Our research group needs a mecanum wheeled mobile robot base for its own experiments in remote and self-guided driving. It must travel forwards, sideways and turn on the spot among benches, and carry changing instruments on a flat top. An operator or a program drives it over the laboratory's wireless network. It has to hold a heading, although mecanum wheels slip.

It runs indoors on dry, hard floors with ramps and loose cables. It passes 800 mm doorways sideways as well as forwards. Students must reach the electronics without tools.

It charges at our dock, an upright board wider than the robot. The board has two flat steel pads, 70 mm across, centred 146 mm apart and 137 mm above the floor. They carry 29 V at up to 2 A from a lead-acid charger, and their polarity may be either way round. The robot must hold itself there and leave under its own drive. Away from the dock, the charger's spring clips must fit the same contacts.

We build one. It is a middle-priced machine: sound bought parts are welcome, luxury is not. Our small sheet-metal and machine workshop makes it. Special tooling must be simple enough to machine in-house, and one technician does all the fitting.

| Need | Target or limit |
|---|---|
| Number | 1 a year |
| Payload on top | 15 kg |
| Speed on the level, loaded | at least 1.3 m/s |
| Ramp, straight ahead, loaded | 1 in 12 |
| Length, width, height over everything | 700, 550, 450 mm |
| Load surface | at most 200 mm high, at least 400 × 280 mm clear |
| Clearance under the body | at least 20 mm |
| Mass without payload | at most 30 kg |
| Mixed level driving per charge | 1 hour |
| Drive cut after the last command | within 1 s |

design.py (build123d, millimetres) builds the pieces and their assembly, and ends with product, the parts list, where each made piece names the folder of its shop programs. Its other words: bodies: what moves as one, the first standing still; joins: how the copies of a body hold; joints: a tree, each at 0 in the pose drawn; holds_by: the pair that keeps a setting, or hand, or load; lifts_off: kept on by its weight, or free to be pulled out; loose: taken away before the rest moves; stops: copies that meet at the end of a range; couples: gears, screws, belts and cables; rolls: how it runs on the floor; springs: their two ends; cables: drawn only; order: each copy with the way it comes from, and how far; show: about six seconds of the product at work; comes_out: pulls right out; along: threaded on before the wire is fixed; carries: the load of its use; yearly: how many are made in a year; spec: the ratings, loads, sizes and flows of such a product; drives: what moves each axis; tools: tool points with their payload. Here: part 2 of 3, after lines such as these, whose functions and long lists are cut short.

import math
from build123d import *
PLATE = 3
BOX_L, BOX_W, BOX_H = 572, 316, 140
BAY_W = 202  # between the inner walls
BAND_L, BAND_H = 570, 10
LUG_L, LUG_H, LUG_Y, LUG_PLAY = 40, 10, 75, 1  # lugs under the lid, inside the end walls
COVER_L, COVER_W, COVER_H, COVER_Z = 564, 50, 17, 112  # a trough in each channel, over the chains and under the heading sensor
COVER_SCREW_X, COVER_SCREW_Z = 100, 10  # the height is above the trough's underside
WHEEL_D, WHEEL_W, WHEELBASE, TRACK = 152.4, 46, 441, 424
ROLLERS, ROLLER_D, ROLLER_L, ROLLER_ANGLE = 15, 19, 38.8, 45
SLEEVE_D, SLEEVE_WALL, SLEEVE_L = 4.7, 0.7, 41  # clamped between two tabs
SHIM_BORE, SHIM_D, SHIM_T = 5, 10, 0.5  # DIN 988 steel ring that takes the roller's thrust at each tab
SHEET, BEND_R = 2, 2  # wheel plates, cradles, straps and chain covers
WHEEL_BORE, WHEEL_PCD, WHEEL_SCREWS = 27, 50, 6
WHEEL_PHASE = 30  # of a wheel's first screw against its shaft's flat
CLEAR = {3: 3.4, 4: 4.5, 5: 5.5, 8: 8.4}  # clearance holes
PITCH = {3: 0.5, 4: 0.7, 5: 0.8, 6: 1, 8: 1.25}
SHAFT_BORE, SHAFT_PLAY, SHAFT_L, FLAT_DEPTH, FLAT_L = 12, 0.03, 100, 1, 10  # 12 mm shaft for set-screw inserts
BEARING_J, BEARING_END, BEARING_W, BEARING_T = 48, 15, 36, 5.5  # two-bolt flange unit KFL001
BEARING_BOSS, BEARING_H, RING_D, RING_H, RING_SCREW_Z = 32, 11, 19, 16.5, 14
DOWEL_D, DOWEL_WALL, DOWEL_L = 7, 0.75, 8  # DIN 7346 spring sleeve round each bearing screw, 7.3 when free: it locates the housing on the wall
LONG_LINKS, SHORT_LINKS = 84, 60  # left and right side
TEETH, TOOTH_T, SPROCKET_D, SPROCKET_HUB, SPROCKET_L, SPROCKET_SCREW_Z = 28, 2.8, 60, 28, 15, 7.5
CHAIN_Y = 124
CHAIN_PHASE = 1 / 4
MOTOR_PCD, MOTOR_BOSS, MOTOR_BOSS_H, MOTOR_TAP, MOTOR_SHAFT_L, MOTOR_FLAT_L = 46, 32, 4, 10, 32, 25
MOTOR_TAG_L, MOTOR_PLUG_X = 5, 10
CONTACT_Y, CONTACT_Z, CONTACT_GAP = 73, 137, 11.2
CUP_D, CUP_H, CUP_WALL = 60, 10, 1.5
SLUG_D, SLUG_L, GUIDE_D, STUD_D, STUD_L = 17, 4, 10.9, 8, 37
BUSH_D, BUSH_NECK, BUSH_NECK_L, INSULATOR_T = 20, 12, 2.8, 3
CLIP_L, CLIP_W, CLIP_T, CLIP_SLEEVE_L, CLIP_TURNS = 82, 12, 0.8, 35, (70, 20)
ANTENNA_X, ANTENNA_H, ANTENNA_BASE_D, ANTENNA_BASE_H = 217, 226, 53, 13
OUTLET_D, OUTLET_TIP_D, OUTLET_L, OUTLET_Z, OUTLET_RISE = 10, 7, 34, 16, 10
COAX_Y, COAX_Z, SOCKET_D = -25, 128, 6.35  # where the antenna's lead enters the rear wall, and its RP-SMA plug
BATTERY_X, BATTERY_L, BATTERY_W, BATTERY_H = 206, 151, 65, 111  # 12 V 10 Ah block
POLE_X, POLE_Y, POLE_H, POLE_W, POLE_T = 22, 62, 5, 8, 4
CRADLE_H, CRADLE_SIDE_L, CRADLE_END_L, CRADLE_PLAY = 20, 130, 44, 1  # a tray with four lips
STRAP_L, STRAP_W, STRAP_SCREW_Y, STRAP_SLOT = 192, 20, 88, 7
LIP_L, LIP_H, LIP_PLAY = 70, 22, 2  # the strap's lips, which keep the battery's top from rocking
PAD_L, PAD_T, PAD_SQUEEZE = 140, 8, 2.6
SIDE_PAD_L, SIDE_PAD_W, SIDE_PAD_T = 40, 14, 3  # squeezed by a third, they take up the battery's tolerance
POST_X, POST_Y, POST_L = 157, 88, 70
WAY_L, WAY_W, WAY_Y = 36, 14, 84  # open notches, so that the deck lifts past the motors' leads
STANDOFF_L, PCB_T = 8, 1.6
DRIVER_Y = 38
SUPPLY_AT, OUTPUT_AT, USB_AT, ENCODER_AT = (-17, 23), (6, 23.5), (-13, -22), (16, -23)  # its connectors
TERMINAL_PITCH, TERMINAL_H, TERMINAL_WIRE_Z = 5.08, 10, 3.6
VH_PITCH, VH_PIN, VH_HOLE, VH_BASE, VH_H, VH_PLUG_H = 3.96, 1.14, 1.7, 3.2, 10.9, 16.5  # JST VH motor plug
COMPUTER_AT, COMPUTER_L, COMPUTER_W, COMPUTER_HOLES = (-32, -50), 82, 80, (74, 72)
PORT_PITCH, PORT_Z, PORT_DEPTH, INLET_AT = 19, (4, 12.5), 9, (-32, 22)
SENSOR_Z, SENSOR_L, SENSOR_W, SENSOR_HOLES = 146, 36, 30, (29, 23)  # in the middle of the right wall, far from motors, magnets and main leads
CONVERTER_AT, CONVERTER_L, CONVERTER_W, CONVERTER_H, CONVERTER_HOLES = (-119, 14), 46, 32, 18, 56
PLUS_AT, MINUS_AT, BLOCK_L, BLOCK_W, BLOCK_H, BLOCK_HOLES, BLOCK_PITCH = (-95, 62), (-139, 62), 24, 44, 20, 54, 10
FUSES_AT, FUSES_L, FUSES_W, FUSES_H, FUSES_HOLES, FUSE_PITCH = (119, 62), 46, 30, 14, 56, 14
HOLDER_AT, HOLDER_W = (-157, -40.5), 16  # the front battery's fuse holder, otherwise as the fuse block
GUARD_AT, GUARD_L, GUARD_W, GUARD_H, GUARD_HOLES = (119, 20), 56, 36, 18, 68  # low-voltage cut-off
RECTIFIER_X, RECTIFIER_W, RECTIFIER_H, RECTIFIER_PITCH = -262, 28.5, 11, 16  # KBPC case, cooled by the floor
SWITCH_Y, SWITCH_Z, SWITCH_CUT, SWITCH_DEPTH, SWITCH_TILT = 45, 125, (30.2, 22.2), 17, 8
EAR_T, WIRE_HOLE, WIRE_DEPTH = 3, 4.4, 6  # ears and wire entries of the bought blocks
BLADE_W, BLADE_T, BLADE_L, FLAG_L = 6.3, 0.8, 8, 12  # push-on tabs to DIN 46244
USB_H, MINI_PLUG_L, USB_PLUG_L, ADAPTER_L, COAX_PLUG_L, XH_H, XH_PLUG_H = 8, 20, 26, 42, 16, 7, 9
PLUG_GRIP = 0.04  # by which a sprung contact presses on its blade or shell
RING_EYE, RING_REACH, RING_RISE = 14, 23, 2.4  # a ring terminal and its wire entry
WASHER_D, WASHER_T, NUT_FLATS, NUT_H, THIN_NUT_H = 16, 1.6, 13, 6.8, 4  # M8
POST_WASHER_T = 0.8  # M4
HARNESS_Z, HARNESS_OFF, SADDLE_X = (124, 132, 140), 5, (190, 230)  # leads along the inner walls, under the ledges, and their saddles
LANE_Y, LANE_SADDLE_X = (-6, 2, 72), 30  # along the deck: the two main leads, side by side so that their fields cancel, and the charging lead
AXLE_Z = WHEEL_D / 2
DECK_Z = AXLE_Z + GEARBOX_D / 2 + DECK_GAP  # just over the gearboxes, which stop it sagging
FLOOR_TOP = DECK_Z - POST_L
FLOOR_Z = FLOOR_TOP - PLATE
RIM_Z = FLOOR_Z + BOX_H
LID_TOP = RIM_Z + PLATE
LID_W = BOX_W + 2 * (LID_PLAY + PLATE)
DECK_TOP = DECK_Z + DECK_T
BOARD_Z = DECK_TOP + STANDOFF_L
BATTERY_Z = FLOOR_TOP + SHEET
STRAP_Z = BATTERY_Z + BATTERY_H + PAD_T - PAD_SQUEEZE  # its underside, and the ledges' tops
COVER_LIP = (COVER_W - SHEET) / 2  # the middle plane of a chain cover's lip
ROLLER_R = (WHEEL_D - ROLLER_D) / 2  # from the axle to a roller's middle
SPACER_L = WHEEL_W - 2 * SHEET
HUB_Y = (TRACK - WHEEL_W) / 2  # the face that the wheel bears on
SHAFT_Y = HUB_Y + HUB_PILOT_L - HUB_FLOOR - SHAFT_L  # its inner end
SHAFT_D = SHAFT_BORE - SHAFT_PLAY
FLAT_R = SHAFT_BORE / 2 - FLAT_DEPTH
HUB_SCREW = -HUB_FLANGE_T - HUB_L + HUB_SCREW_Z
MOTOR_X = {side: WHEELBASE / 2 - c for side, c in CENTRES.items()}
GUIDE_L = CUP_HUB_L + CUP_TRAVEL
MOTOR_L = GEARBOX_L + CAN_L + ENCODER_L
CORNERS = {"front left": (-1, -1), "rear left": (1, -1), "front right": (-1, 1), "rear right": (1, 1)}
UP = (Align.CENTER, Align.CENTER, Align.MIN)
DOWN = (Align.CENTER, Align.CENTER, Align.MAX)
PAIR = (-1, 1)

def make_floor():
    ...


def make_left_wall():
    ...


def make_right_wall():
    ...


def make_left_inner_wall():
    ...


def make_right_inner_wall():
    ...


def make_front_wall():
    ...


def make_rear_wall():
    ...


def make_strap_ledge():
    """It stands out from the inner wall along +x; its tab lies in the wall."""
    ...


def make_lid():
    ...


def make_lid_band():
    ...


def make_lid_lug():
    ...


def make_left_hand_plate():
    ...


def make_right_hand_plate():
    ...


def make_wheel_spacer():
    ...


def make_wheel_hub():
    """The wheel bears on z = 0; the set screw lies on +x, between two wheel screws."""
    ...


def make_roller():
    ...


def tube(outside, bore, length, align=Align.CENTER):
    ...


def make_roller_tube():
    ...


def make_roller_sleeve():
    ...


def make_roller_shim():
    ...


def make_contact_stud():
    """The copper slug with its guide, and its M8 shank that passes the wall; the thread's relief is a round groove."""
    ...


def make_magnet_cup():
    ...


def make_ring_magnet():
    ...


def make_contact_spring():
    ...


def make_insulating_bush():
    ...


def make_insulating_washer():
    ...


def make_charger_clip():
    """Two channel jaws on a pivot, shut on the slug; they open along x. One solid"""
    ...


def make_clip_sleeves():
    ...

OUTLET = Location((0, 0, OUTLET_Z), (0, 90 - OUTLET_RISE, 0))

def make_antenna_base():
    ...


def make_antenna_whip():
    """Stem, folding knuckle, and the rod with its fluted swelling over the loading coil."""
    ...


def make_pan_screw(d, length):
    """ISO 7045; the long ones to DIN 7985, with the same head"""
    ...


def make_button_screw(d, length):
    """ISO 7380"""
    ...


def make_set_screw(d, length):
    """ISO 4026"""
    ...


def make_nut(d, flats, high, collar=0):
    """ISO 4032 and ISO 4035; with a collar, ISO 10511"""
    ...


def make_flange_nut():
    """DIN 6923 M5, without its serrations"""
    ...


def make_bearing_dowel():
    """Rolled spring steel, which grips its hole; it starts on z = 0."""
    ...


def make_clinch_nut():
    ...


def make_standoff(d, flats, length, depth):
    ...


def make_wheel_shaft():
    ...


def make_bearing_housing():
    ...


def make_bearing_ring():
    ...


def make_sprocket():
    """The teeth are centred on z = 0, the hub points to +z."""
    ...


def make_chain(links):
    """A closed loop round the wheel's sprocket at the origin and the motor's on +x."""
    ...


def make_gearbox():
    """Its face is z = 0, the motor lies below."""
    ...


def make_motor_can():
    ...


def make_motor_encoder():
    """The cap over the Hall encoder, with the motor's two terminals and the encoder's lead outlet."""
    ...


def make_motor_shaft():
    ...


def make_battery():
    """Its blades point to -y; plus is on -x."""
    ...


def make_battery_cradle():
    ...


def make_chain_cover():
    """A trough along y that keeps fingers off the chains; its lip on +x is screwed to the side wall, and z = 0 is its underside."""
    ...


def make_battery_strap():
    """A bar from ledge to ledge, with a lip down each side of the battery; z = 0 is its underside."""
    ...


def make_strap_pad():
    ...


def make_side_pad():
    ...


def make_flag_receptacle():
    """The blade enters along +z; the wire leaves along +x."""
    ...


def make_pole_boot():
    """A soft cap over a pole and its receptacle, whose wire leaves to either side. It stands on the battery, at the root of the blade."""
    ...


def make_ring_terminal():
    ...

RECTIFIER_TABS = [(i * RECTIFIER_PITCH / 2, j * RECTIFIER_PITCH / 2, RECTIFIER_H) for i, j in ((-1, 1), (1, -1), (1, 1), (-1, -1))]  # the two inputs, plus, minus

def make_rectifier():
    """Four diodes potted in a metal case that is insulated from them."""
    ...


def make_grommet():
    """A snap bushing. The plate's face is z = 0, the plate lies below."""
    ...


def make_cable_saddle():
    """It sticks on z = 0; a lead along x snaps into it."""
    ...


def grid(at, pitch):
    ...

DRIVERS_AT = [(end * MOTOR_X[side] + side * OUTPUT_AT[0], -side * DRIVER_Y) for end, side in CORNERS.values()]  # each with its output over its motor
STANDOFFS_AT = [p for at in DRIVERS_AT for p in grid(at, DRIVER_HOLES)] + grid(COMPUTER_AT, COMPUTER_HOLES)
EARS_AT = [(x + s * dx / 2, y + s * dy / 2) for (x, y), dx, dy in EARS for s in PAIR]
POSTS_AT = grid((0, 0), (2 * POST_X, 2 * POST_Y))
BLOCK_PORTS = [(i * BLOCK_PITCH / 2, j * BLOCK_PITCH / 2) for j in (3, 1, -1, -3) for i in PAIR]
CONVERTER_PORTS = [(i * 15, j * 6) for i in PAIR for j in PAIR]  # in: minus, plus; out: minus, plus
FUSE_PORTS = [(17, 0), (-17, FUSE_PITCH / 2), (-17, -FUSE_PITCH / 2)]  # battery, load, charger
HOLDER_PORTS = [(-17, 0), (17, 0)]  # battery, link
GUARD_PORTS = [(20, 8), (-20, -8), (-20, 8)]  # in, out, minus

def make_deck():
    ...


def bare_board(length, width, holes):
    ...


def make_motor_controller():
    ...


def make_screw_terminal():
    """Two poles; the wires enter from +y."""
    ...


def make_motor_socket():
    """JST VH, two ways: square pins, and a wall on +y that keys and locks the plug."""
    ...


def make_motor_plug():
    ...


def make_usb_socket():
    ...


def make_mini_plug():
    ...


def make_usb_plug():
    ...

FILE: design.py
def make_encoder_socket():
    """JST XH, four ways"""
    with BuildPart() as socket:
        Box(12.4, 5.8, XH_H, align=UP)
        with Locations((0, 0, 2)):
            Box(10.8, 4.2 - PLUG_GRIP, XH_H, align=UP, mode=Mode.SUBTRACT)
            with Locations((0, 2.5)):
                Box(2, 2, XH_H, align=UP, mode=Mode.SUBTRACT)  # keyway
    return socket.part


def make_encoder_plug():
    with BuildPart() as plug:
        with Locations((0, 0, 2)):
            Box(10.8, 4.2, XH_PLUG_H - 2, align=UP)
            with Locations((0, 2.3)):
                Box(1.8, 1, XH_PLUG_H - 2, align=UP)
    return plug.part


def make_computer():
    board = bare_board(COMPUTER_L, COMPUTER_W, COMPUTER_HOLES)
    with BuildPart() as computer:
        add(board)
        for x, y, length, width, high in ((-6, -6, 17, 17, 1.6), (-6, -27, 22, 10, 1.2), (-28, -8, 12, 20, 1.2), (11, 8, 9, 9, 1), (-14, 26, 8, 8, 5), (2, 24, 10, 10, 4)):
            with Locations((x, y, PCB_T)):
                Box(length, width, high, align=UP)  # processor, memory, flash, hub, capacitor, choke
        with Locations((*INLET_AT, PCB_T)):
            Box(8, 11, TERMINAL_H, align=UP)
            with Locations(*[(0, s * TERMINAL_PITCH / 2, TERMINAL_H) for s in PAIR]):
                Cylinder(1.6, WIRE_DEPTH, align=DOWN, mode=Mode.SUBTRACT)
    return computer.part


def make_computer_ports():
    """Three double USB-A sockets on the computer's +x edge."""
    with BuildPart() as ports:
        with Locations((COMPUTER_L / 2 - 8.5, 0, PCB_T)):
            Box(17, 2 * PORT_PITCH + 14.5, 1, align=UP)
            with GridLocations(1, PORT_PITCH, 1, 3):
                Box(17, 14.5, 16, align=UP)
        with Locations(*[(COMPUTER_L / 2, j * PORT_PITCH, PCB_T + z) for j in (-1, 0, 1) for z in PORT_Z]):
            Box(2 * PORT_DEPTH, 12, 4.5 - PLUG_GRIP, mode=Mode.SUBTRACT)
    return ports.part


def make_heading_sensor():
    board, socket = bare_board(SENSOR_L, SENSOR_W, SENSOR_HOLES), make_usb_socket()
    with BuildPart() as sensor:
        add(board)
        with Locations((0, 0, PCB_T)):
            add(socket)
        with Locations((-11, 0, PCB_T), (11, 0, PCB_T), (0, 9, PCB_T)):
            Box(5, 5, 1, align=UP)  # gyro, compass, microcontroller
    return sensor.part


def make_wireless_adapter():
    with BuildPart() as adapter:
        Box(17, 8, ADAPTER_L, align=UP)
        fillet(adapter.edges().filter_by(Axis.Z), 2)
        Box(12, 4.5, PORT_DEPTH, align=DOWN)
        with Locations((0, 0, ADAPTER_L)):
            Cylinder(SOCKET_D / 2, 6, align=UP)  # RP-SMA, 1/4-36
    return adapter.part


def eared_block(length, width, high, holes, ports):
    """A bought block with two screw ears on x, and wire entries in its top."""
    with BuildPart() as block:
        Box(length, width, high, align=UP)
        fillet(block.edges().filter_by(Axis.Z), 2)
        with BuildSketch():
            SlotCenterToCenter(holes, 9)
        extrude(amount=EAR_T)
        with GridLocations(holes, 1, 2, 1):
            Hole(CLEAR[3] / 2)
        with Locations(*[(x, y, high) for x, y in ports]):
            Cylinder(WIRE_HOLE / 2, WIRE_DEPTH, align=DOWN, mode=Mode.SUBTRACT)
    return block.part


def make_converter():
    case = eared_block(CONVERTER_L, CONVERTER_W, CONVERTER_H, CONVERTER_HOLES, CONVERTER_PORTS)
    with BuildPart() as converter:
        add(case)
        with Locations(*[(4 * k, 0, CONVERTER_H) for k in range(-2, 3)]):
            Box(2, CONVERTER_W, 4, align=DOWN, mode=Mode.SUBTRACT)  # cooling ribs
    return converter.part


def make_distribution_block():
    return eared_block(BLOCK_W, BLOCK_L, BLOCK_H, BLOCK_HOLES, [(y, x) for x, y in BLOCK_PORTS])


def make_battery_guard():
    return eared_block(GUARD_L, GUARD_W, GUARD_H, GUARD_HOLES, GUARD_PORTS)


def fuse_case(width, ports, ways):
    case = eared_block(FUSES_L, width, FUSES_H, FUSES_HOLES, ports)
    with BuildPart() as block:
        add(case)
        with Locations((0, 0, FUSES_H)):
            with GridLocations(9.3, FUSE_PITCH, 2, ways):
                Box(5.2, 0.7 - PLUG_GRIP, 6.5, align=DOWN, mode=Mode.SUBTRACT)
    return block.part


def make_fuse_block():
    return fuse_case(FUSES_W, FUSE_PORTS, 2)


def make_fuse_holder():
    return fuse_case(HOLDER_W, HOLDER_PORTS, 1)


def make_fuse():
    """ATO blade fuse, ISO 8820-3"""
    with BuildPart() as fuse:
        Box(19, 5, 12, align=UP)
        with GridLocations(9.3, 1, 2, 1):
            Box(5.2, 0.7, 6.5, align=DOWN)
    return fuse.part


# ======== fittings in the rear wall: z points outward from its outer face
def make_switch_housing():
    length, width = SWITCH_CUT
    with BuildPart() as housing:
        Box(32, 25, 2.2, align=UP)
        fillet(housing.edges().filter_by(Axis.Z), 1)
        Box(length - 0.3, width - 0.3, SWITCH_DEPTH, align=DOWN)
        with BuildSketch(Plane.XZ):  # snap wedges
            Polygon((length / 2 - 0.2, -PLATE), (length / 2 + 0.55, -PLATE - 0.1), (length / 2 - 0.2, -11), align=None)
            mirror(about=Plane.YZ)
        extrude(amount=5, both=True)
        with Locations((0, 0, -5.7)):
            Box(length - 2.4, width - 1.7, 10, align=UP, mode=Mode.SUBTRACT)
        with Locations(Location((0, 0, 1.1), (90, 0, 0))):
            Cylinder(0.65, width - 0.8, mode=Mode.SUBTRACT)
        with Locations((-6, 0, -SWITCH_DEPTH), (6, 0, -SWITCH_DEPTH)):
            Box(BLADE_T, BLADE_W, BLADE_L, align=DOWN)
    return housing.part


def make_switch_rocker():
    r, slope = SWITCH_CUT[0] / 2 - 1.4, math.tan(math.radians(SWITCH_TILT))
    with BuildPart() as rocker:
        with BuildSketch(Plane.XZ):
            Circle(r)
            Polygon((0, 1.4), (-r, 1.4 + r * slope), (-r, -2), (r, -2), (r, 1.4 + r * slope), align=None, mode=Mode.INTERSECT)
        extrude(amount=SWITCH_CUT[1] / 2 - 1, both=True)
        with Locations(Rot(90, 0, 0)):
            Cylinder(0.6, SWITCH_CUT[1] - 0.9)
    return rocker.part


def make_coax_plug():
    with BuildPart() as plug:
        with BuildSketch():
            RegularPolygon(4, 6, major_radius=False)
        extrude(amount=8)
        Cylinder(2.2, COAX_PLUG_L, align=UP)
        Cylinder(SOCKET_D / 2, 5, align=UP, mode=Mode.SUBTRACT)
    return plug.part


# ======== places
def frame(origin, z, x):
    return Plane(origin, x, z).location


def along_y(x, y, z, way):
    return frame((x, y, z), (0, way, 0), (1, 0, 0))


def along_x(x, y, z, way):
    return frame((x, y, z), (way, 0, 0), (0, 0, 1))


FLIP = Rot(180, 0, 0)
RADIAL = Rot(0, 90, 0)


def drive_frame(x, end, side, y):
    """On a wheel's or a motor's shaft, y from the middle: z points outward, x to the flat, which looks nearly up."""
    turn = math.radians((6 - end * CHAIN_PHASE) * 360 / TEETH)
    return frame((x, side * y, AXLE_Z), (0, side, 0), (math.cos(turn), 0, math.sin(turn)))


def on_axle(end, side, y):
    return drive_frame(end * WHEELBASE / 2, end, side, y)


def on_motor(end, side, y):
    return drive_frame(end * MOTOR_X[side], end, side, y)


def wheel_frame(end, side):
    """Left-hand wheels stand at front left and rear right: the top rollers point at the robot's middle."""
    return on_axle(end, side, TRACK / 2) * Rot(0, 0, end * WHEEL_PHASE)


WHEELS = [wheel_frame(*corner) for corner in CORNERS.values()]
HANDS = [end * side for end, side in CORNERS.values()]
PLATES = {hand: [w * flip * Pos(0, 0, -WHEEL_W / 2) for w, h in zip(WHEELS, HANDS) if h == hand for flip in (Location(), FLIP)] for hand in PAIR}
ROLLER_PLACES = [w * Rot(0, 0, k * 360 / ROLLERS) * Pos(ROLLER_R, 0, 0) * Rot(-h * ROLLER_ANGLE, 0, 0) for w, h in zip(WHEELS, HANDS) for k in range(ROLLERS)]
CONTACTS = [along_x(-BOX_L / 2 - CONTACT_GAP, y, CONTACT_Z, -1) for y in (CONTACT_Y, -CONTACT_Y)]  # plus, minus
CLIPS = [c * Pos(0, 0, GUIDE_L) * Rot(0, 0, turn) for c, turn in zip(CONTACTS, CLIP_TURNS)]
ANTENNA = Pos(ANTENNA_X, 0, LID_TOP)


def long_wall_place(y):
    """Stands a long wall up, with its middle plane at y."""
    return along_y(0, y + PLATE / 2, FLOOR_TOP, -1)


def end_wall_place(x, y=0, z=FLOOR_TOP):
    return frame((x - PLATE / 2, y, z), (1, 0, 0), (0, 1, 0))


SIDES = list(CORNERS.values())
BEARINGS = [(end, side, y, way) for end, side in SIDES for y, way in ((BAY_W / 2 + PLATE, 1), (BOX_W / 2 - PLATE, -1))]  # on the inner and on the side wall
HOUSINGS = [along_y(end * WHEELBASE / 2, side * y, AXLE_Z, side * way) for end, side, y, way in BEARINGS]
RINGS = [on_axle(end, side, y) * (Location() if way > 0 else FLIP) for end, side, y, way in BEARINGS]
BEARING_BOLTS = [h * Pos(s * BEARING_J / 2, 0, 0) for h in HOUSINGS for s in PAIR]
MOTORS = [frame((end * MOTOR_X[side], side * BAY_W / 2, AXLE_Z), (0, side, 0), (-side, 0, 0)) for end, side in SIDES]
SPROCKETS = [p for c in SIDES for p in (on_axle(*c, CHAIN_Y), on_motor(*c, CHAIN_Y) * FLIP)]
HUBS = [on_axle(*c, HUB_Y) for c in SIDES]
CHAINS = [frame((end * WHEELBASE / 2, side * CHAIN_Y, AXLE_Z), (0, end, 0), (-end, 0, 0)) for end, side in SIDES]
BATTERIES = [Pos(s * BATTERY_X, 0, BATTERY_Z) * Rot(0, 0, 90 - 90 * s) for s in PAIR]  # each with its plus pole toward its fuse
STRAPS = [Pos(s * BATTERY_X, 0, STRAP_Z) for s in PAIR]
LIP_PADS = [p * frame((s * (BATTERY_W / 2 + LIP_PLAY), 0, 1 + SIDE_PAD_W / 2 - LIP_H), (-s, 0, 0), (0, 1, 0)) for p in STRAPS for s in PAIR]
END_PADS = [b * frame((0, s * (BATTERY_L / 2 + LIP_PLAY), CRADLE_H / 2), (0, -s, 0), (1, 0, 0)) for b in BATTERIES for s in PAIR]
LEDGES = [frame((end * BATTERY_X, side * BAY_W / 2, STRAP_Z - PLATE), (0, 0, 1), (0, -side, 0)) for end, side in SIDES]
LEDGE_HOLES = [p * Pos(BAY_W / 2 - STRAP_SCREW_Y, 0, 0) for p in LEDGES]
COVERS = [frame((0, side * (BOX_W / 2 - PLATE - COVER_W / 2), COVER_Z), (0, 0, 1), (0, side, 0)) for side in PAIR]
COVER_NUTS = [p * frame((COVER_LIP - SHEET / 2, s * COVER_SCREW_X, COVER_SCREW_Z), (-1, 0, 0), (0, 1, 0)) for p in COVERS for s in PAIR]
DRIVERS = [Pos(*at, BOARD_Z) * Rot(0, 0, 90 + 90 * side) for at, (_, side) in zip(DRIVERS_AT, SIDES)]
COMPUTER, SENSOR = Pos(*COMPUTER_AT, BOARD_Z), along_y(0, BOX_W / 2 - PLATE - STANDOFF_L, SENSOR_Z, -1)
SENSOR_FEET = [SENSOR * Pos(*at, -STANDOFF_L) for at in grid((0, 0), SENSOR_HOLES)]
STANDOFFS = [Pos(*at, DECK_TOP) for at in STANDOFFS_AT] + SENSOR_FEET
PORTS = [COMPUTER * frame((COMPUTER_L / 2, j * PORT_PITCH, PCB_T + PORT_Z[k]), (1, 0, 0), (0, 1, 0)) for j, k in ((1, 1), (1, 0), (0, 1), (-1, 1), (0, 0), (-1, 0))]  # four controllers, sensor, adapter
MINI_PLUGS = [d * Pos(*USB_AT, PCB_T + USB_H) for d in DRIVERS] + [SENSOR * Pos(0, 0, PCB_T + USB_H)]
SWITCH = frame((BOX_L / 2, SWITCH_Y, SWITCH_Z), (1, 0, 0), (0, 1, 0))
GROMMETS = [along_x(BOX_L / 2, COAX_Y, COAX_Z, 1), along_y(0, BAY_W / 2, SENSOR_Z, -1)]
COAX_PLUG = PORTS[5] * Pos(0, 0, ADAPTER_L + 1)
RECTIFIER = Pos(RECTIFIER_X, 0, FLOOR_TOP)
HOLDER = Pos(*HOLDER_AT, DECK_TOP) * Rot(0, 0, 90)
FUSES = [Pos(*FUSES_AT, DECK_TOP) * Pos(0, s * FUSE_PITCH / 2, FUSES_H) for s in PAIR] + [HOLDER * Pos(0, 0, FUSES_H)]  # charger, rear battery, front battery
BOOTS = [b * Pos(s * POLE_X, POLE_Y, BATTERY_H) for b in BATTERIES for s in PAIR]
FLAGS = [b * frame((s * POLE_X, POLE_Y, BATTERY_H + POLE_H), (0, -1, 0), (s, 0, 0)) for b in BATTERIES for s in PAIR]  # front plus, front minus, rear plus, rear minus
FLAGS += [SWITCH * frame((s * 6, 0, -SWITCH_DEPTH), (0, 0, -1), (0, 1, 0)) for s in PAIR]
FLAGS += [RECTIFIER * frame(at, (0, 0, 1), (0, at[1], 0)) for at in RECTIFIER_TABS]
STUD_SEATS = [frame((PLATE - BOX_L / 2 + under, s * CONTACT_Y, CONTACT_Z), (1, 0, 0), (0, 0, -1)) for s, under in ((1, INSULATOR_T), (-1, 0))]
LUGS = [p * Pos(0, 0, WASHER_T + NUT_H) for p in STUD_SEATS]
HARNESS = [(end * x, 1, level) for end in PAIR for x in SADDLE_X for level in range(3)] + [(x, -1, 1) for x in SADDLE_X]  # x, side and level of each saddle
WALL_SADDLES = [(side, along_y(x, side * BAY_W / 2, HARNESS_Z[level], -side)) for x, side, level in HARNESS]
DECK_SADDLES = [Pos(s * LANE_SADDLE_X, y, DECK_TOP) for s in PAIR for y in LANE_Y]


# ======== wiring
def point(place, x=0, y=0, z=0):
    return (place * Pos(x, y, z)).position


def way(place, x=0, y=0, z=1):
    return point(place, x, y, z) - place.position


def lead(d, colour, *corners):
    """A cable on the chassis: straight runs through the corners, each rounded to a little over three diameters."""
    corners = [Vector(c) for c in corners]
    runs = [(b - a).normalized() for a, b in zip(corners, corners[1:])]
    through = [(corners[0], runs[0])]
    for corner, a, b in zip(corners[1:], runs, runs[1:]):
        back = 3.3 * d * math.tan(math.radians(a.get_angle(b)) / 2)
        through += [(corner - a * back, a), (corner + b * back, b)]
    return {"d": d, "finish": colour + " rubber", "through": [["chassis", list(p), list(v)] for p, v in through + [(corners[-1], runs[-1])]]}


def over(a, b, z, *by):
    """Corners that rise over a to the height z, pass the places by, and stand over b."""
    return [(a.X, a.Y, z), *[(x, y, z) for x, y in by], (b.X, b.Y, z)]


def entry(at, port, high):
    return Vector(at[0] + port[0], at[1] + port[1], DECK_TOP + high - WIRE_DEPTH)


def wiring():
    main, feed, motor, thin, signal, coax = 3.6, 2.8, 2.4, 2, 3.2, 2.8  # 2.5, 1.5, 1 and 0.5 mm2; screened four-core; RG174
    plus, minus = ([entry(at, p, BLOCK_H) for p in BLOCK_PORTS] for at in (PLUS_AT, MINUS_AT))
    fused = [entry(FUSES_AT, p, FUSES_H) for p in FUSE_PORTS]
    holder = [point(HOLDER, *p, FUSES_H - WIRE_DEPTH) for p in HOLDER_PORTS]
    guard = [entry(GUARD_AT, p, GUARD_H) for p in GUARD_PORTS]
    converter = [entry(CONVERTER_AT, p, CONVERTER_H) for p in CONVERTER_PORTS]
    flag = [point(f, FLAG_L, 0, BLADE_L / 2 + 0.5) for f in FLAGS]
    lug = [point(t, RING_REACH, 0, RING_RISE) for t in LUGS]
    pole_z, pole_y, tab_z, lane_z = flag[2].Z, flag[2].Y, flag[6].Z, DECK_TOP + HARNESS_OFF
    wall, (lower, middle, upper), (link, switched, charge) = BAY_W / 2 - HARNESS_OFF, HARNESS_Z, LANE_Y  # under the ledges, so that straps and batteries lift out past no lead
    cables = [
        lead(main, "red", flag[0], (holder[0].X, holder[0].Y, pole_z), holder[0]),
        lead(main, "blue", holder[1], (holder[1].X, holder[1].Y, 138), (-135, link, 138), (-105, link, lane_z), (164, link, lane_z), (164, wall, lower), (254, wall, lower), (254, pole_y, pole_z), flag[3]),
        lead(main, "red", flag[2], (fused[0].X, fused[0].Y, pole_z), fused[0]),
        lead(main, "red", fused[1], (fused[1].X, fused[1].Y, upper), (fused[1].X, wall, upper), (flag[4].X, wall, upper), (flag[4].X, flag[4].Y, 166), flag[4]),
        lead(main, "red", flag[5], (flag[5].X, flag[5].Y, 158), (flag[5].X, wall, middle), (157, wall, middle), (guard[0].X, guard[0].Y, 142), guard[0]),
        lead(main, "red", guard[1], (guard[1].X, guard[1].Y, upper), (78, switched, upper), (48, switched, lane_z), (-48, switched, lane_z), (-84, switched, 142), (plus[7].X, plus[7].Y, 142), plus[7]),
        lead(main, "black", flag[1], (-252, -pole_y, pole_z), (-252, wall, upper), (-170, wall, upper), (minus[0].X, minus[0].Y, 143), minus[0]),
        lead(thin, "black", guard[2], *over(guard[2], minus[1], 162), minus[1]),
        lead(feed, "red", lug[0], (lug[0].X, lug[0].Y, tab_z), (flag[6].X, 40, tab_z), flag[6]),
        lead(feed, "black", lug[1], (lug[1].X, lug[1].Y, tab_z), (flag[7].X, -40, tab_z), flag[7]),
        lead(feed, "red", flag[8], (flag[8].X, 45, tab_z), (flag[8].X, wall, lower), (-84, wall, lower), (-70, charge, lane_z), (72, charge, lane_z), (86, fused[2].Y, 136), (fused[2].X, fused[2].Y, 136), fused[2]),
        lead(feed, "black", flag[9], (flag[9].X, -32, tab_z), (-252, -32, middle), (-252, wall, middle), (-168, wall, middle), (-162, minus[4].Y, upper), (minus[4].X, minus[4].Y, upper), minus[4]),
        lead(feed, "red", plus[6], *over(plus[6], converter[1], 139), converter[1]),
        lead(feed, "black", minus[6], *over(minus[6], converter[0], 142), converter[0]),
    ]
    for s, colour, out in ((-1, "black", converter[2]), (1, "yellow", converter[3])):
        inlet = point(COMPUTER, INLET_AT[0], INLET_AT[1] + s * TERMINAL_PITCH / 2, PCB_T + TERMINAL_H - WIRE_DEPTH)
        cables.append(lead(thin, colour, out, *over(out, inlet, 147), inlet))
    wire_z, riser, low = PCB_T + TERMINAL_WIRE_Z, WAY_Y - DRIVER_Y, AXLE_Z - BOARD_Z
    tags = MOTOR_L + MOTOR_TAG_L - BAY_W / 2 - DRIVER_Y
    feeds = [((3, 151, ()), (3, 146, ((-90, 72),))), ((1, 158, ((-80, 90),)), (2, 153, ((-80, 93),))), ((4, 146, ((-125, 40),)), (7, 150, ())), ((5, 153, ((-40, 0), (60, -92))), (5, 157, ((-40, -8), (60, -96))))]
    for d, ways in zip(DRIVERS, feeds):
        for s, colour, block, (port, z, by) in zip(PAIR, ("red", "black"), (plus, minus), ways):
            x = SUPPLY_AT[0] - s * TERMINAL_PITCH / 2
            turn = point(d, x, SUPPLY_AT[1] + 14, wire_z)
            cables.append(lead(feed, colour, block[port], *over(block[port], turn, z, *by), turn, point(d, x, SUPPLY_AT[1], wire_z)))
            x, y = OUTPUT_AT[0] + s * VH_PITCH / 2, OUTPUT_AT[1]
            cables.append(lead(motor, colour, *[point(d, x, *p) for p in ((y, PCB_T + VH_PLUG_H), (y, 28), (riser, 28), (riser, low), (tags, low))]))
        x, y = ENCODER_AT
        cables.append(lead(signal, "grey", *[point(d, x, *p) for p in ((y, PCB_T + XH_PLUG_H), (y, 24), (riser, 24), (riser, low), (tags, low))]))
    for mini, port, z, out in zip(MINI_PLUGS, PORTS, (160, 160, 163.5, 160), (12, 18, 12, 12)):
        top, turn = point(mini, z=MINI_PLUG_L), point(port, z=USB_PLUG_L + out)
        cables.append(lead(signal, "black", top, *over(top, turn, z), turn, point(port, z=USB_PLUG_L)))
    turn = point(PORTS[4], z=USB_PLUG_L + 28)
    cables.append(lead(signal, "black", point(MINI_PLUGS[4], z=MINI_PLUG_L), (0, -10, SENSOR_Z), (turn.X, -10, SENSOR_Z), (turn.X, turn.Y, SENSOR_Z), turn, point(PORTS[4], z=USB_PLUG_L)))
    # The antenna's lead stays within the wheels' outline, and a loop of it hangs inside for lifting the lid.
    outside = point(GROMMETS[0], z=7)
    antenna = lead(coax, "black", outside + Vector(0, 0, 30), outside, (262, COAX_Y, COAX_Z), (262, COAX_Y, 70), (262, -60, 70), (255, -wall, middle), (92, -wall, middle), point(COAX_PLUG, z=COAX_PLUG_L + 12), point(COAX_PLUG, z=COAX_PLUG_L))
    antenna["through"][:0] = [["lid", list(point(ANTENNA * OUTLET, z=OUTLET_L)), list(way(OUTLET))], ["lid", list(point(ANTENNA, 60, -8, 17)), [0.8, -0.45, -0.4]]]
    for body, clip, s, sag in (("red clip", CLIPS[0], -1, [(-438, 55, 122), (-0.9, -0.2, -0.5)]), ("black clip", CLIPS[1], 1, [(-439, -16, 120), (-0.5, 0.75, -0.4)])):
        y = 40 - s * main / 2
        hanging = [(point(clip, s * 7, 0, CLIP_L + 1), (-1, 0, 0)), sag, ((-490, y, 76), (-0.8, 0, -0.6)), ((-620, y, main / 2), (-1, 0, 0))]
        cables.append({"d": main, "finish": "black rubber", "through": [[body, list(p), list(v)] for p, v in hanging]})
    return cables + [antenna]


# ======== names of the copies
def some(name, first, count=1):
    """So many copies of a piece, from the one after first."""
    return [f"{name}-{first + k + 1}" for k in range(count)]


def plates(c):
    """The inner and the outer plate of the wheel at corner c."""
    return some("Left-hand plate" if HANDS[c] > 0 else "Right-hand plate", 2 * HANDS[:c].count(HANDS[c]), 2)


def chain(c):
    return f"{'Long' if SIDES[c][1] < 0 else 'Short'} chain-{c % 2 + 1}"


def wall_name(side, inner):
    return f"{'Left' if side < 0 else 'Right'} {'inner ' * inner}wall-1"


def roller_name(k):
    return f"{list(CORNERS)[k // ROLLERS]} roller {k % ROLLERS + 1}"


def wheel_copies(c):
    each = {"Wheel shaft": 1, "Wheel hub": 1, "Wheel spacer": 1, "Wheel screw": WHEEL_SCREWS, "Bearing ring": 2, "Ring set screw": 2, "Roller sleeve": ROLLERS, "Roller shim": 2 * ROLLERS, "Roller screw": ROLLERS, "Roller nut": ROLLERS}
    return [n for name, count in each.items() for n in some(name, c * count, count)] + plates(c) + [f"Sprocket-{2 * c + 1}", f"Set screw-{2 * c + 1}", f"Set screw-{9 + c}"]


# ======== order of assembly
def put(copies, way=None, travel=30):
    copies = [copies] if isinstance(copies, str) else copies
    return {"put": copies, "from": list(way), "travel": travel} if way else {"put": copies}


def lowered(copies, aside):
    """Lowered into the box beside their place, then moved across."""
    return {"put": [copies] if isinstance(copies, str) else copies, "path": [list(aside), [0, 0, 130]]}


def group(name, *steps):
    return {"group": name, "steps": list(steps)}


ABOVE, BELOW, AFT = (0, 0, 1), (0, 0, -1), (1, 0, 0)


def drive_steps(c):
    out, steps = Vector(0, SIDES[c][1], 0), []
    flat = way(HUBS[c], 1, 0, 0)
    for k in (2 * c, 2 * c + 1):
        face = way(HOUSINGS[k])
        steps += [lowered([f"Bearing housing-{k + 1}", f"Bearing ring-{k + 1}"], face), *[lowered(some(name, 2 * k, 2), -face * 45) for name in ("Bearing dowel", "Bearing screw")], put(some("Bearing nut", 2 * k, 2), face, 9)]
    return steps + [put(f"Sprocket-{2 * c + 1}", ABOVE, 130), put(f"Wheel shaft-{c + 1}", out, 100), put(some("Ring set screw", 2 * c, 2) + [f"Set screw-{2 * c + 1}"], flat, 12)]


def motor_steps(c):
    out = Vector(0, SIDES[c][1], 0)
    return [lowered([f"{name}-{c + 1}" for name in ("Gearbox", "Motor can", "Motor encoder", "Motor shaft")], -out * 36), lowered(some("Motor screw", 4 * c, 4), out * 43),
            lowered(f"Sprocket-{2 * c + 2}", out * 25), put(f"Set screw-{2 * c + 2}", way(HUBS[c], 1, 0, 0), 12), {"put": [chain(c)], "in_place": "threaded"}]


def cover_steps(k):
    out, name = way(COVERS[k], 1, 0, 0), ("left", "right")[k] + " cover"
    return [group(name, put(f"Chain cover-{k + 1}"), put(some("Clinch nut", 4 + 2 * k, 2), -out, 10)), lowered("@" + name, -out * 0.5), put(some("Cover screw", 2 * k, 2), out, 15)]


def wheel_steps(c):
    out, (inner, outer), name = (0, SIDES[c][1], 0), plates(c), list(CORNERS)[c] + " wheel"
    ready, steps = [], [put(f"Wheel hub-{c + 1}"), put(inner, out), put(f"Wheel spacer-{c + 1}", out), put(outer, out), put(some("Wheel screw", c * WHEEL_SCREWS, WHEEL_SCREWS), out, 60)]
    for k in range(c * ROLLERS, (c + 1) * ROLLERS):
        axis = way(ROLLER_PLACES[k])
        shims = [put(n, axis * s, 5) for n, s in zip(some("Roller shim", 2 * k, 2), PAIR)]  # grease keeps them on the sleeve
        ready.append(group(roller_name(k), put(f"Roller tube-{k + 1}"), put(f"Roller-{k + 1}", axis, 45), put(f"Roller sleeve-{k + 1}", axis, 45), *shims))
        steps += [put("@" + roller_name(k), way(ROLLER_PLACES[k], 1, 0, 0), 25), put(f"Roller screw-{k + 1}", axis, 55), put(f"Roller nut-{k + 1}", -axis, 10)]
    return ready + [group(name, *steps), put("@" + name, out, 45), put(f"Set screw-{9 + c}", way(HUBS[c], 1, 0, 0), 12)]


def contact_steps(k):
    """The ring terminal lies between two nuts, so that its pressure doesn't pass through the insulators."""
    back, front, name = (1, 0, 0), (-1, 0, 0), ("plus", "minus")[k] + " contact"
    outside = (["Insulating bush-1"], ["Contact thin nut-1", "Contact thin nut-2", "Contact washer-5"])[k]
    inside = [*["Insulating washer-1"][k:], f"Contact washer-{k + 3}", *[f"{piece}-{k + 1}" for piece in ("Contact nut", "Ring terminal", "Contact lock nut")]]
    return [group(name, put(f"Magnet cup-{k + 1}"), put(f"Ring magnet-{k + 1}", front), put(f"Contact spring-{k + 1}", front), put(f"Contact stud-{k + 1}", front, 50), *[put(n, back, 42) for n in (f"Contact washer-{k + 1}", *outside)]),
            put("@" + name, front, 40), *[put(n, back, 26) for n in inside]]


def board_parts(c):
    return [f"{name}-{c + 1}" for name in ("Screw terminal", "Motor socket", "USB socket", "Encoder socket")]


def deck_steps():
    """The motors' leads hang over the inner walls while the deck goes in, and are plugged in after it."""
    boards = [group(f"controller {c + 1}", put(f"Motor controller-{c + 1}"), put(board_parts(c), ABOVE)) for c in range(4)]
    count, ears = len(STANDOFFS_AT), len(EARS_AT)
    return [*boards, group("deck", put("Deck-1"), put(some("Standoff", 0, count), ABOVE), put(some("Standoff screw", 0, count), BELOW), *[put(f"@controller {c + 1}", ABOVE) for c in range(4)],
                           put(["Computer-1", "Computer ports-1"], ABOVE), put(some("Board screw", 0, count), ABOVE),
                           put(["Converter-1", "Fuse block-1", "Fuse holder-1", "Battery guard-1", "Plus block-1", "Minus block-1"], ABOVE), put(some("Block screw", 0, ears), ABOVE), put(some("Block nut", 0, ears), BELOW),
                           put(some("Cable saddle", 0, len(DECK_SADDLES)), ABOVE), put(some("USB plug", 0, 4), AFT, 12), put("Wireless adapter-1", AFT, 12), put(some("Mini plug", 0, 4), ABOVE)),
            put("@deck", ABOVE, 90), put(some("Post washer", 0, 4), ABOVE), put(some("Post screw", 4, 4), ABOVE), put(some("Motor plug", 0, 4) + some("Encoder plug", 0, 4), ABOVE)]


def sensor_steps():
    inward, first = (0, -1, 0), len(STANDOFFS_AT)
    return [group("sensor", put("Heading sensor-1"), put(some("Standoff", first, 4), (0, 1, 0), 10), put(some("Board screw", first, 4), inward, 10)),
            lowered("@sensor", (0, -3, 0)), put(some("Sensor screw", 0, 4), (0, 1, 0), 10), put("Mini plug-5", inward, 50), lowered("USB plug-5", (40, 0, 0))]


def battery_steps(k):
    name = ("front", "rear")[k] + " strap"
    return [*[lowered(f"Side pad-{2 * k + j + 5}", way(END_PADS[2 * k + j]) * 10) for j in range(2)], put(f"Battery-{k + 1}", ABOVE, 140),
            group(name, put(f"Battery strap-{k + 1}"), put(f"Strap pad-{k + 1}", BELOW), put(some("Side pad", 2 * k, 2), BELOW)), put("@" + name, ABOVE, 45),
            put([f"Strap screw-{k + 1}", f"Strap screw-{k + 3}"], ABOVE), put(some("Flag receptacle", 2 * k, 2), way(FLAGS[2 * k]), 12), put(some("Pole boot", 2 * k, 2), ABOVE)]


def assembly_order():
    return [
        put("Floor-1"), put(some("Battery cradle", 0, 2), ABOVE), put(["Left inner wall-1", "Right inner wall-1"], ABOVE),
        *[step for c, p in enumerate(LEDGES) for step in (group(f"ledge {c + 1}", put(f"Strap ledge-{c + 1}"), put(f"Clinch nut-{c + 1}", BELOW, 10)), put(f"@ledge {c + 1}", way(p, 1, 0, 0), 10))],
        put(["Front wall-1", "Rear wall-1"], ABOVE, 150), put("Left wall-1", (0, -1, 0)), put("Right wall-1", (0, 1, 0)),
        *[step for c in range(4) for step in drive_steps(c)],
        *[step for c in range(4) for step in motor_steps(c)],
        *[step for k in range(2) for step in cover_steps(k)],
        *[step for c in range(4) for step in wheel_steps(c)],
        put("Rectifier-1", ABOVE, 140), put("Rectifier screw-1", BELOW, 22), put("Rectifier nut-1", ABOVE, 140), *contact_steps(0), *contact_steps(1),
        put(["Switch housing-1", "Switch rocker-1"], AFT), put(some("Flag receptacle", 4, 2), (-1, 0, 0), 12), put(some("Flag receptacle", 6, 4), ABOVE, 12),
        *[put(f"Grommet-{k + 1}", way(p), 14) for k, p in enumerate(GROMMETS)],
        put(some("Deck post", 0, 4), ABOVE, 140), put(some("Post screw", 0, 4), BELOW, 15),
        *deck_steps(), *sensor_steps(), *[lowered(f"Cable saddle-{len(DECK_SADDLES) + k + 1}", (0, -side * 24, 0)) for k, (side, _) in enumerate(WALL_SADDLES)],
        *battery_steps(0), *battery_steps(1), put(["Main fuse-1", "Main fuse-2", "Charge fuse-1"], ABOVE), put("Coax plug-1", AFT, 8),
        group("lid", put("Lid-1"), put(some("Lid band", 0, 2) + some("Lid lug", 0, 4), BELOW), put(["Antenna base-1", "Antenna whip-1"], ABOVE)), put("@lid", ABOVE),
        put(["Red clip-1", "Red clip sleeves-1"], (-1, 0, 0)), put(["Black clip-1", "Black clip sleeves-1"], (-1, 0, 0)),
    ]


if __name__ == "__main__":
    band, lug, left_plate, right_plate, spacer, hub = make_lid_band(), make_lid_lug(), make_left_hand_plate(), make_right_hand_plate(), make_wheel_spacer(), make_wheel_hub()
    roller, roller_tube, roller_sleeve, roller_screw, wheel_screw = make_roller(), make_roller_tube(), make_roller_sleeve(), make_pan_screw(3, 50), make_pan_screw(4, 55)
    shaft, housing, ring, sprocket, long_chain, short_chain = make_wheel_shaft(), make_bearing_housing(), make_bearing_ring(), make_sprocket(), make_chain(LONG_LINKS), make_chain(SHORT_LINKS)
    gearbox, can, encoder, motor_shaft, motor_screw = make_gearbox(), make_motor_can(), make_motor_encoder(), make_motor_shaft(), make_button_screw(5, 12)
    bearing_screw, post_screw, strap_screw, set_screw, ring_screw = make_button_screw(5, 16), make_button_screw(4, 12), make_button_screw(4, 10), make_set_screw(6, 8), make_set_screw(4, 4)
    lock_nut_3, flange_nut, clinch_nut, dowel, shim = make_nut(3, 5.5, 2.4, 1.6), make_flange_nut(), make_clinch_nut(), make_bearing_dowel(), make_roller_shim()
    lock_nut_8, nut_8, thin_nut_8 = make_nut(STUD_D, NUT_FLATS, NUT_H, 2.4), make_nut(STUD_D, NUT_FLATS, NUT_H), make_nut(STUD_D, NUT_FLATS, THIN_NUT_H)
    stud, cup, magnet, spring, ring_terminal = make_contact_stud(), make_magnet_cup(), make_ring_magnet(), make_contact_spring(), make_ring_terminal()
    washer, clip, sleeves = tube(WASHER_D, CLEAR[STUD_D], WASHER_T, Align.MIN), make_charger_clip(), make_clip_sleeves()
    battery, cradle, strap, ledge, pad, flag, boot = make_battery(), make_battery_cradle(), make_battery_strap(), make_strap_ledge(), make_strap_pad(), make_flag_receptacle(), make_pole_boot()
    post, standoff = make_standoff(4, 7, POST_L, 10), make_standoff(3, 5.5, STANDOFF_L, STANDOFF_L / 2)
    screw_5, screw_6, screw_8, screw_14 = (make_pan_screw(3, length) for length in (5, 6, 8, 14))
    controller, terminal, usb_socket, xh_socket, xh_plug = make_motor_controller(), make_screw_terminal(), make_usb_socket(), make_encoder_socket(), make_encoder_plug()
    vh_socket, vh_plug, mini_plug, usb_plug, block, fuse = make_motor_socket(), make_motor_plug(), make_mini_plug(), make_usb_plug(), make_distribution_block(), make_fuse()
    post_washer, saddle, side_pad, grommet = tube(9, 4.3, POST_WASHER_T, Align.MIN), make_cable_saddle(), make_side_pad(), make_grommet()
    cover, on_flat = make_chain_cover(), RADIAL * Pos(0, 0, FLAT_R + 8)
    assembly = Compound(children=[
        Pos(0, 0, FLOOR_Z) * make_floor(),  # Floor-1
        long_wall_place(-(BOX_W - PLATE) / 2) * make_left_wall(),  # Left wall-1
        long_wall_place((BOX_W - PLATE) / 2) * make_right_wall(),  # Right wall-1
        long_wall_place(-(BAY_W + PLATE) / 2) * make_left_inner_wall(),  # Left inner wall-1
        long_wall_place((BAY_W + PLATE) / 2) * make_right_inner_wall(),  # Right inner wall-1
        end_wall_place(-(BOX_L - PLATE) / 2) * make_front_wall(),  # Front wall-1

        end_wall_place((BOX_L - PLATE) / 2) * make_rear_wall(),  # Rear wall-1
        Pos(0, 0, RIM_Z) * make_lid(),  # Lid-1
        *[along_y(0, s * LID_W / 2, RIM_Z - BAND_H / 2, -s) * band for s in PAIR],  # Lid band
        *[end_wall_place(x, y, RIM_Z - LUG_H / 2) * lug for x, y in grid((0, 0), (BOX_L - 3 * PLATE - 2 * LUG_PLAY, 2 * LUG_Y))],  # Lid lug
        ANTENNA * make_antenna_base(),  # Antenna base-1
        ANTENNA * make_antenna_whip(),  # Antenna whip-1
        *[p * left_plate for p in PLATES[1]],  # Left-hand plate
        *[p * right_plate for p in PLATES[-1]],  # Right-hand plate
        *[w * Pos(0, 0, -SPACER_L / 2) * spacer for w in WHEELS],  # Wheel spacer
        *[p * hub for p in HUBS],  # Wheel hub
        *[w * Rot(0, 0, k * 360 / WHEEL_SCREWS) * Pos(WHEEL_PCD / 2, 0, WHEEL_W / 2) * wheel_screw for w in WHEELS for k in range(WHEEL_SCREWS)],  # Wheel screw
        *[p * roller for p in ROLLER_PLACES],  # Roller
        *[p * roller_tube for p in ROLLER_PLACES],  # Roller tube
        *[p * roller_sleeve for p in ROLLER_PLACES],  # Roller sleeve
        *[p * Pos(0, 0, (s * (SLEEVE_L - SHIM_T) - SHIM_T) / 2) * shim for p in ROLLER_PLACES for s in PAIR],  # Roller shim
        *[p * Pos(0, 0, SLEEVE_L / 2 + SHEET) * roller_screw for p in ROLLER_PLACES],  # Roller screw
        *[p * FLIP * Pos(0, 0, SLEEVE_L / 2 + SHEET) * lock_nut_3 for p in ROLLER_PLACES],  # Roller nut
        *[on_axle(*c, SHAFT_Y) * shaft for c in SIDES],  # Wheel shaft
        *[p * housing for p in HOUSINGS],  # Bearing housing
        *[p * ring for p in RINGS],  # Bearing ring
        *[p * Pos(SHAFT_D / 2 + 4, 0, RING_SCREW_Z) * RADIAL * ring_screw for p in RINGS],  # Ring set screw
        *[p * Pos(0, 0, (BEARING_T - PLATE - DOWEL_L) / 2) * dowel for p in BEARING_BOLTS],  # Bearing dowel
        *[p * Pos(0, 0, -PLATE) * FLIP * bearing_screw for p in BEARING_BOLTS],  # Bearing screw
        *[p * Pos(0, 0, BEARING_T) * flange_nut for p in BEARING_BOLTS],  # Bearing nut
        *[p * sprocket for p in SPROCKETS],  # Sprocket
        *[p * Pos(0, 0, SPROCKET_SCREW_Z) * on_flat * set_screw for p in SPROCKETS],  # Set screw
        *[p * Pos(0, 0, HUB_SCREW) * on_flat * set_screw for p in HUBS],  # Set screw
        *[p * long_chain for p in CHAINS[:2]],  # Long chain
        *[p * short_chain for p in CHAINS[2:]],  # Short chain
        *[p * gearbox for p in MOTORS],  # Gearbox
        *[p * can for p in MOTORS],  # Motor can
        *[p * encoder for p in MOTORS],  # Motor encoder
        *[on_motor(*c, BAY_W / 2) * motor_shaft for c in SIDES],  # Motor shaft
        *[p * Rot(0, 0, 90 * k) * Pos(MOTOR_PCD / 2, 0, PLATE) * motor_screw for p in MOTORS for k in range(4)],  # Motor screw
        *[p * stud for p in CONTACTS],  # Contact stud
        *[p * cup for p in CONTACTS],  # Magnet cup
        *[p * Pos(0, 0, CUP_WALL) * magnet for p in CONTACTS],  # Ring magnet
        *[p * Pos(0, 0, CUP_WALL) * spring for p in CONTACTS],  # Contact spring
        *[p * FLIP * washer for p in CONTACTS],  # Contact washer
        *[p * washer for p in (*STUD_SEATS, CONTACTS[1] * Pos(0, 0, -CONTACT_GAP))],  # Contact washer
        CONTACTS[0] * Pos(0, 0, -CONTACT_GAP) * make_insulating_bush(),  # Insulating bush-1
        STUD_SEATS[0] * FLIP * make_insulating_washer(),  # Insulating washer-1
        *[p * ring_terminal for p in LUGS],  # Ring terminal
        *[p * Pos(0, 0, BLADE_T) * lock_nut_8 for p in LUGS],  # Contact lock nut
        *[p * Pos(0, 0, WASHER_T) * nut_8 for p in STUD_SEATS],  # Contact nut
        *[CONTACTS[1] * FLIP * Pos(0, 0, WASHER_T + k * THIN_NUT_H) * thin_nut_8 for k in range(2)],  # Contact thin nut
        CLIPS[0] * clip,  # Red clip-1
        CLIPS[0] * sleeves,  # Red clip sleeves-1
        CLIPS[1] * clip,  # Black clip-1
        CLIPS[1] * sleeves,  # Black clip sleeves-1
        *[p * ledge for p in LEDGES],  # Strap ledge
        *[p * FLIP * clinch_nut for p in LEDGE_HOLES],  # Clinch nut
        *[p * clinch_nut for p in COVER_NUTS],  # Clinch nut
        *[p * cover for p in COVERS],  # Chain cover
        *[p * Pos(0, 0, -PLATE - SHEET) * FLIP * strap_screw for p in COVER_NUTS],  # Cover screw
        *[p * Pos(0, 0, -SHEET) * cradle for p in BATTERIES],  # Battery cradle
        *[p * battery for p in BATTERIES],  # Battery
        *[p * strap for p in STRAPS],  # Battery strap
        *[p * Pos(0, 0, -PAD_T) * pad for p in STRAPS],  # Strap pad
        *[p * side_pad for p in LIP_PADS + END_PADS],  # Side pad
        *[p * flag for p in FLAGS],  # Flag receptacle
        *[p * boot for p in BOOTS],  # Pole boot
        RECTIFIER * make_rectifier(),  # Rectifier-1
        RECTIFIER * Pos(0, 0, -PLATE) * FLIP * make_button_screw(5, 20),  # Rectifier screw-1
        RECTIFIER * Pos(0, 0, RECTIFIER_H) * flange_nut,  # Rectifier nut-1
        *[Pos(*at, FLOOR_TOP) * post for at in POSTS_AT],  # Deck post
        *[Pos(*at, FLOOR_Z) * FLIP * post_screw for at in POSTS_AT],  # Post screw
        *[Pos(*at, DECK_TOP + POST_WASHER_T) * post_screw for at in POSTS_AT],  # Post screw
        *[Pos(*at, DECK_TOP) * post_washer for at in POSTS_AT],  # Post washer
        *[p * Pos(0, 0, PLATE + SHEET) * strap_screw for p in LEDGE_HOLES],  # Strap screw
        Pos(0, 0, DECK_Z) * make_deck(),  # Deck-1
        *[p * standoff for p in STANDOFFS],  # Standoff
        *[Pos(*at, DECK_Z) * FLIP * screw_8 for at in STANDOFFS_AT],  # Standoff screw
        *[p * Pos(0, 0, -PLATE) * FLIP * screw_6 for p in SENSOR_FEET],  # Sensor screw
        *[p * Pos(0, 0, STANDOFF_L + PCB_T) * screw_5 for p in STANDOFFS],  # Board screw
        *[p * controller for p in DRIVERS],  # Motor controller
        *[p * Pos(*SUPPLY_AT, PCB_T) * terminal for p in DRIVERS],  # Screw terminal
        *[p * Pos(*OUTPUT_AT, PCB_T) * vh_socket for p in DRIVERS],  # Motor socket
        *[p * Pos(*OUTPUT_AT, PCB_T) * vh_plug for p in DRIVERS],  # Motor plug
        *[p * Pos(*USB_AT, PCB_T) * usb_socket for p in DRIVERS],  # USB socket
        *[p * Pos(*ENCODER_AT, PCB_T) * xh_socket for p in DRIVERS],  # Encoder socket
        *[p * Pos(*ENCODER_AT, PCB_T) * xh_plug for p in DRIVERS],  # Encoder plug
        *[p * mini_plug for p in MINI_PLUGS],  # Mini plug
        *[p * usb_plug for p in PORTS[:5]],  # USB plug
        COMPUTER * make_computer(),  # Computer-1
        COMPUTER * make_computer_ports(),  # Computer ports-1
        SENSOR * make_heading_sensor(),  # Heading sensor-1
        PORTS[5] * make_wireless_adapter(),  # Wireless adapter-1
        Pos(*CONVERTER_AT, DECK_TOP) * make_converter(),  # Converter-1
        Pos(*PLUS_AT, DECK_TOP) * Rot(0, 0, 90) * block,  # Plus block-1
        Pos(*MINUS_AT, DECK_TOP) * Rot(0, 0, 90) * block,  # Minus block-1
        Pos(*FUSES_AT, DECK_TOP) * make_fuse_block(),  # Fuse block-1
        HOLDER * make_fuse_holder(),  # Fuse holder-1
        *[p * fuse for p in FUSES[1:]],  # Main fuse
        FUSES[0] * fuse,  # Charge fuse-1
        Pos(*GUARD_AT, DECK_TOP) * make_battery_guard(),  # Battery guard-1
        *[Pos(*at, DECK_TOP + EAR_T) * screw_14 for at in EARS_AT],  # Block screw
        *[Pos(*at, DECK_Z) * FLIP * lock_nut_3 for at in EARS_AT],  # Block nut
        *[p * saddle for p in DECK_SADDLES],  # Cable saddle
        *[p * saddle for _, p in WALL_SADDLES],  # Cable saddle
        SWITCH * make_switch_housing(),  # Switch housing-1
        SWITCH * Pos(0, 0, 1.1) * Rot(0, -SWITCH_TILT, 0) * make_switch_rocker(),  # Switch rocker-1
        *[p * grommet for p in GROMMETS],  # Grommet
        COAX_PLUG * make_coax_plug(),  # Coax plug-1
    ])


def made(folder, material, finish, **more):
    return {"folder": folder, "material": material, "finish": finish, **more}


def bought(name, material, finish, grams, **more):
    return {"bought": name, "material": material, "finish": finish, "grams": grams, **more}


def thread(d, start, end, male=False):
    return {"male": male, "d": d, "pitch": PITCH.get(d, 25.4 / 36), "from": list(start), "to": list(end)}


ALU = "aluminium 5052-H32"
GEAR_MOTOR = "planetary gear motor 56 mm, 24 V, 2.2 A, 13:1, 192 rpm, 1.4 N m, with Hall encoder and suppression capacitors"
FLANGE_BEARING = "oval flanged ball bearing unit KFL001, shaft 12, bolts 48 apart"
COMPUTER_UNIT = "single-board computer 12 V 6 W, six USB ports"
ANTENNA_UNIT = "whip antenna 2.4 GHz 5 dBi on a desk base, with coaxial lead"
SWITCH_UNIT = "rocker switch 32 x 25, 1-pole, 30 A 24 V DC"
BOX_SEAMS = [("Floor", wall) for wall in ("Left wall", "Right wall", "Left inner wall", "Right inner wall", "Front wall", "Rear wall")]
BOX_SEAMS += [(end, wall) for end in ("Front wall", "Rear wall") for wall in ("Left wall", "Right wall", "Left inner wall", "Right inner wall")]
ALL_ROLLERS = range(len(ROLLER_PLACES))
CLIP_OFF, RUN = 40, 480

product = {
    "name": "Mecanum wheeled mobile robot base",
    "yearly": 1,
    "pieces": {
        **{name: made(name.lower().replace(" ", "_").replace("-", "_"), ALU, "aluminium") for name in (
            "Floor", "Left wall", "Right wall", "Left inner wall", "Right inner wall", "Front wall", "Rear wall", "Lid", "Lid band", "Lid lug", "Left-hand plate", "Right-hand plate", "Battery cradle", "Battery strap", "Strap ledge", "Chain cover")},
        "Wheel spacer": made("wheel_spacer", "acetal (POM)", "white plastic"),
        "Wheel hub": made("wheel_hub", "aluminium 6061-T6", "aluminium"),
        "Roller": made("roller", "rubber NR", "#3c3c3a rubber"),
        "Roller tube": made("roller_tube", "brass C260", "brass"),
        "Roller sleeve": made("roller_sleeve", "stainless steel 304", "stainless steel"),
        "Wheel shaft": made("wheel_shaft", "steel C45", "steel"),
        "Contact stud": made("contact_stud", "copper", "copper"),
        "Magnet cup": made("magnet_cup", "free-cutting steel 11SMnPb30", "zinc steel"),
        "Contact spring": made("contact_spring", "spring steel", "steel"),
        "Insulating bush": made("insulating_bush", "acetal (POM)", "black plastic"),
        "Insulating washer": made("insulating_washer", "acetal (POM)", "black plastic"),
        "Strap pad": made("strap_pad", "foam", "black foam"),
        "Side pad": made("side_pad", "foam", "black foam"),
        "Deck": made("deck", "acrylic", "clear"),
        "Motor controller": made("motor_controller", "FR4", "green plastic"),
        "Gearbox": bought(GEAR_MOTOR, "steel and zinc", "steel", 650, threads=[thread(5, (x, y, 0), (x, y, -MOTOR_TAP)) for r in (-MOTOR_PCD / 2, MOTOR_PCD / 2) for x, y in ((r, 0), (0, r))]),
        "Motor can": bought(GEAR_MOTOR, "zinc steel", "grey zinc steel", 900),
        "Motor encoder": bought(GEAR_MOTOR, "pa66", "black plastic", 15),
        "Motor shaft": bought(GEAR_MOTOR, "steel C45", "steel", 35),
        "Bearing housing": bought(FLANGE_BEARING, "zinc", "zinc steel", 55),
        "Bearing ring": bought(FLANGE_BEARING, "bearing steel 100Cr6", "steel", 20, threads=[thread(4, (RING_D / 2, 0, RING_SCREW_Z), (SHAFT_BORE / 2, 0, RING_SCREW_Z))]),
        "Sprocket": bought("sprocket 04C-1, 28 teeth, bore 12, set screw M6, four holes 5.5 on 46", "steel C45", "blackened steel", 98, threads=[thread(6, (SPROCKET_HUB / 2, 0, SPROCKET_SCREW_Z), (SHAFT_BORE / 2, 0, SPROCKET_SCREW_Z))]),
        "Long chain": bought(f"roller chain 04C-1, simplex, {LONG_LINKS} pitches, with connecting link", "steel", "grey steel", 74),
        "Short chain": bought(f"roller chain 04C-1, simplex, {SHORT_LINKS} pitches, with connecting link", "steel", "grey steel", 53),
        "Battery": bought("sealed lead-acid battery 12 V 10 Ah, 151 x 65 x 111", "ABS and lead", "black plastic", 3200),
        "Computer": bought(COMPUTER_UNIT, "FR4", "green plastic", 45),
        "Computer ports": bought(COMPUTER_UNIT, "steel", "tin", 15),
        "Heading sensor": bought("USB gyro, accelerometer and compass module 5 V 0.3 W", "FR4", "green plastic", 8),
        "Wireless adapter": bought("USB wireless network adapter 5 V 2 W, RP-SMA", "ABS", "black plastic", 12, threads=[thread(SOCKET_D, (0, 0, ADAPTER_L + 6), (0, 0, ADAPTER_L), True)]),
        "Converter": bought("DC-DC converter 24 V to 12 V 3 A 36 W, potted, with input fuse", "aluminium", "aluminium", 55),
        "Plus block": bought("distribution block, 8 ways, 4 mm2, 32 A, red", "pa66", "red plastic", 28),
        "Minus block": bought("distribution block, 8 ways, 4 mm2, 32 A, black", "pa66", "black plastic", 28),
        "Fuse block": bought("ATO fuse holder, 2 ways with a common input, 32 V 30 A", "pa66", "black plastic", 28),
        "Fuse holder": bought("ATO fuse holder, 1 way, 32 V 30 A", "pa66", "black plastic", 16),
        "Battery guard": bought("low-voltage battery cut-off 24 V 30 A, solid state, off at 22 V, on at 25 V", "pa66", "blue plastic", 60),
        "Rectifier": bought("bridge rectifier KBPC2502, 25 A 200 V, 6.3 mm blades", "aluminium", "aluminium", 24),
        "Pole boot": bought("insulating boot for a battery pole with a 6.3 mm blade", "rubber", "black rubber", 1),
        "Main fuse": bought("ATO blade fuse 20 A 32 V", "pa66", "yellow plastic", 1.5),
        "Charge fuse": bought("ATO blade fuse 5 A 32 V", "pa66", "orange plastic", 1.5),
        "Switch housing": bought(SWITCH_UNIT, "pa66", "black plastic", 12),
        "Switch rocker": bought(SWITCH_UNIT, "pa66", "black plastic", 4),
        "Antenna base": bought(ANTENNA_UNIT, "ABS", "black plastic", 70),
        "Antenna whip": bought(ANTENNA_UNIT, "TPE", "black plastic", 22),
        "Grommet": bought("nylon snap bushing for a 16 mm hole, bore 12.7, panels to 3.2 mm", "pa66", "black plastic", 0.9),
        "Coax plug": bought("RP-SMA plug, crimped", "brass", "brass", 3, threads=[thread(SOCKET_D, (0, 0, 0), (0, 0, 5))]),
        "Screw terminal": bought("pcb screw terminal, 2 poles, 5.08 mm, 2.5 mm2, 300 V, 15 A", "pa66", "green plastic", 1.8),
        "Motor socket": bought("JST VH socket, 2 ways, upright, 10 A", "pa66", "white plastic", 0.6),
        "Motor plug": bought("JST VH plug, 2 ways, 10 A, with latch", "pa66", "white plastic", 0.9),
        "USB socket": bought("USB mini-B socket, upright", "steel", "tin", 1),
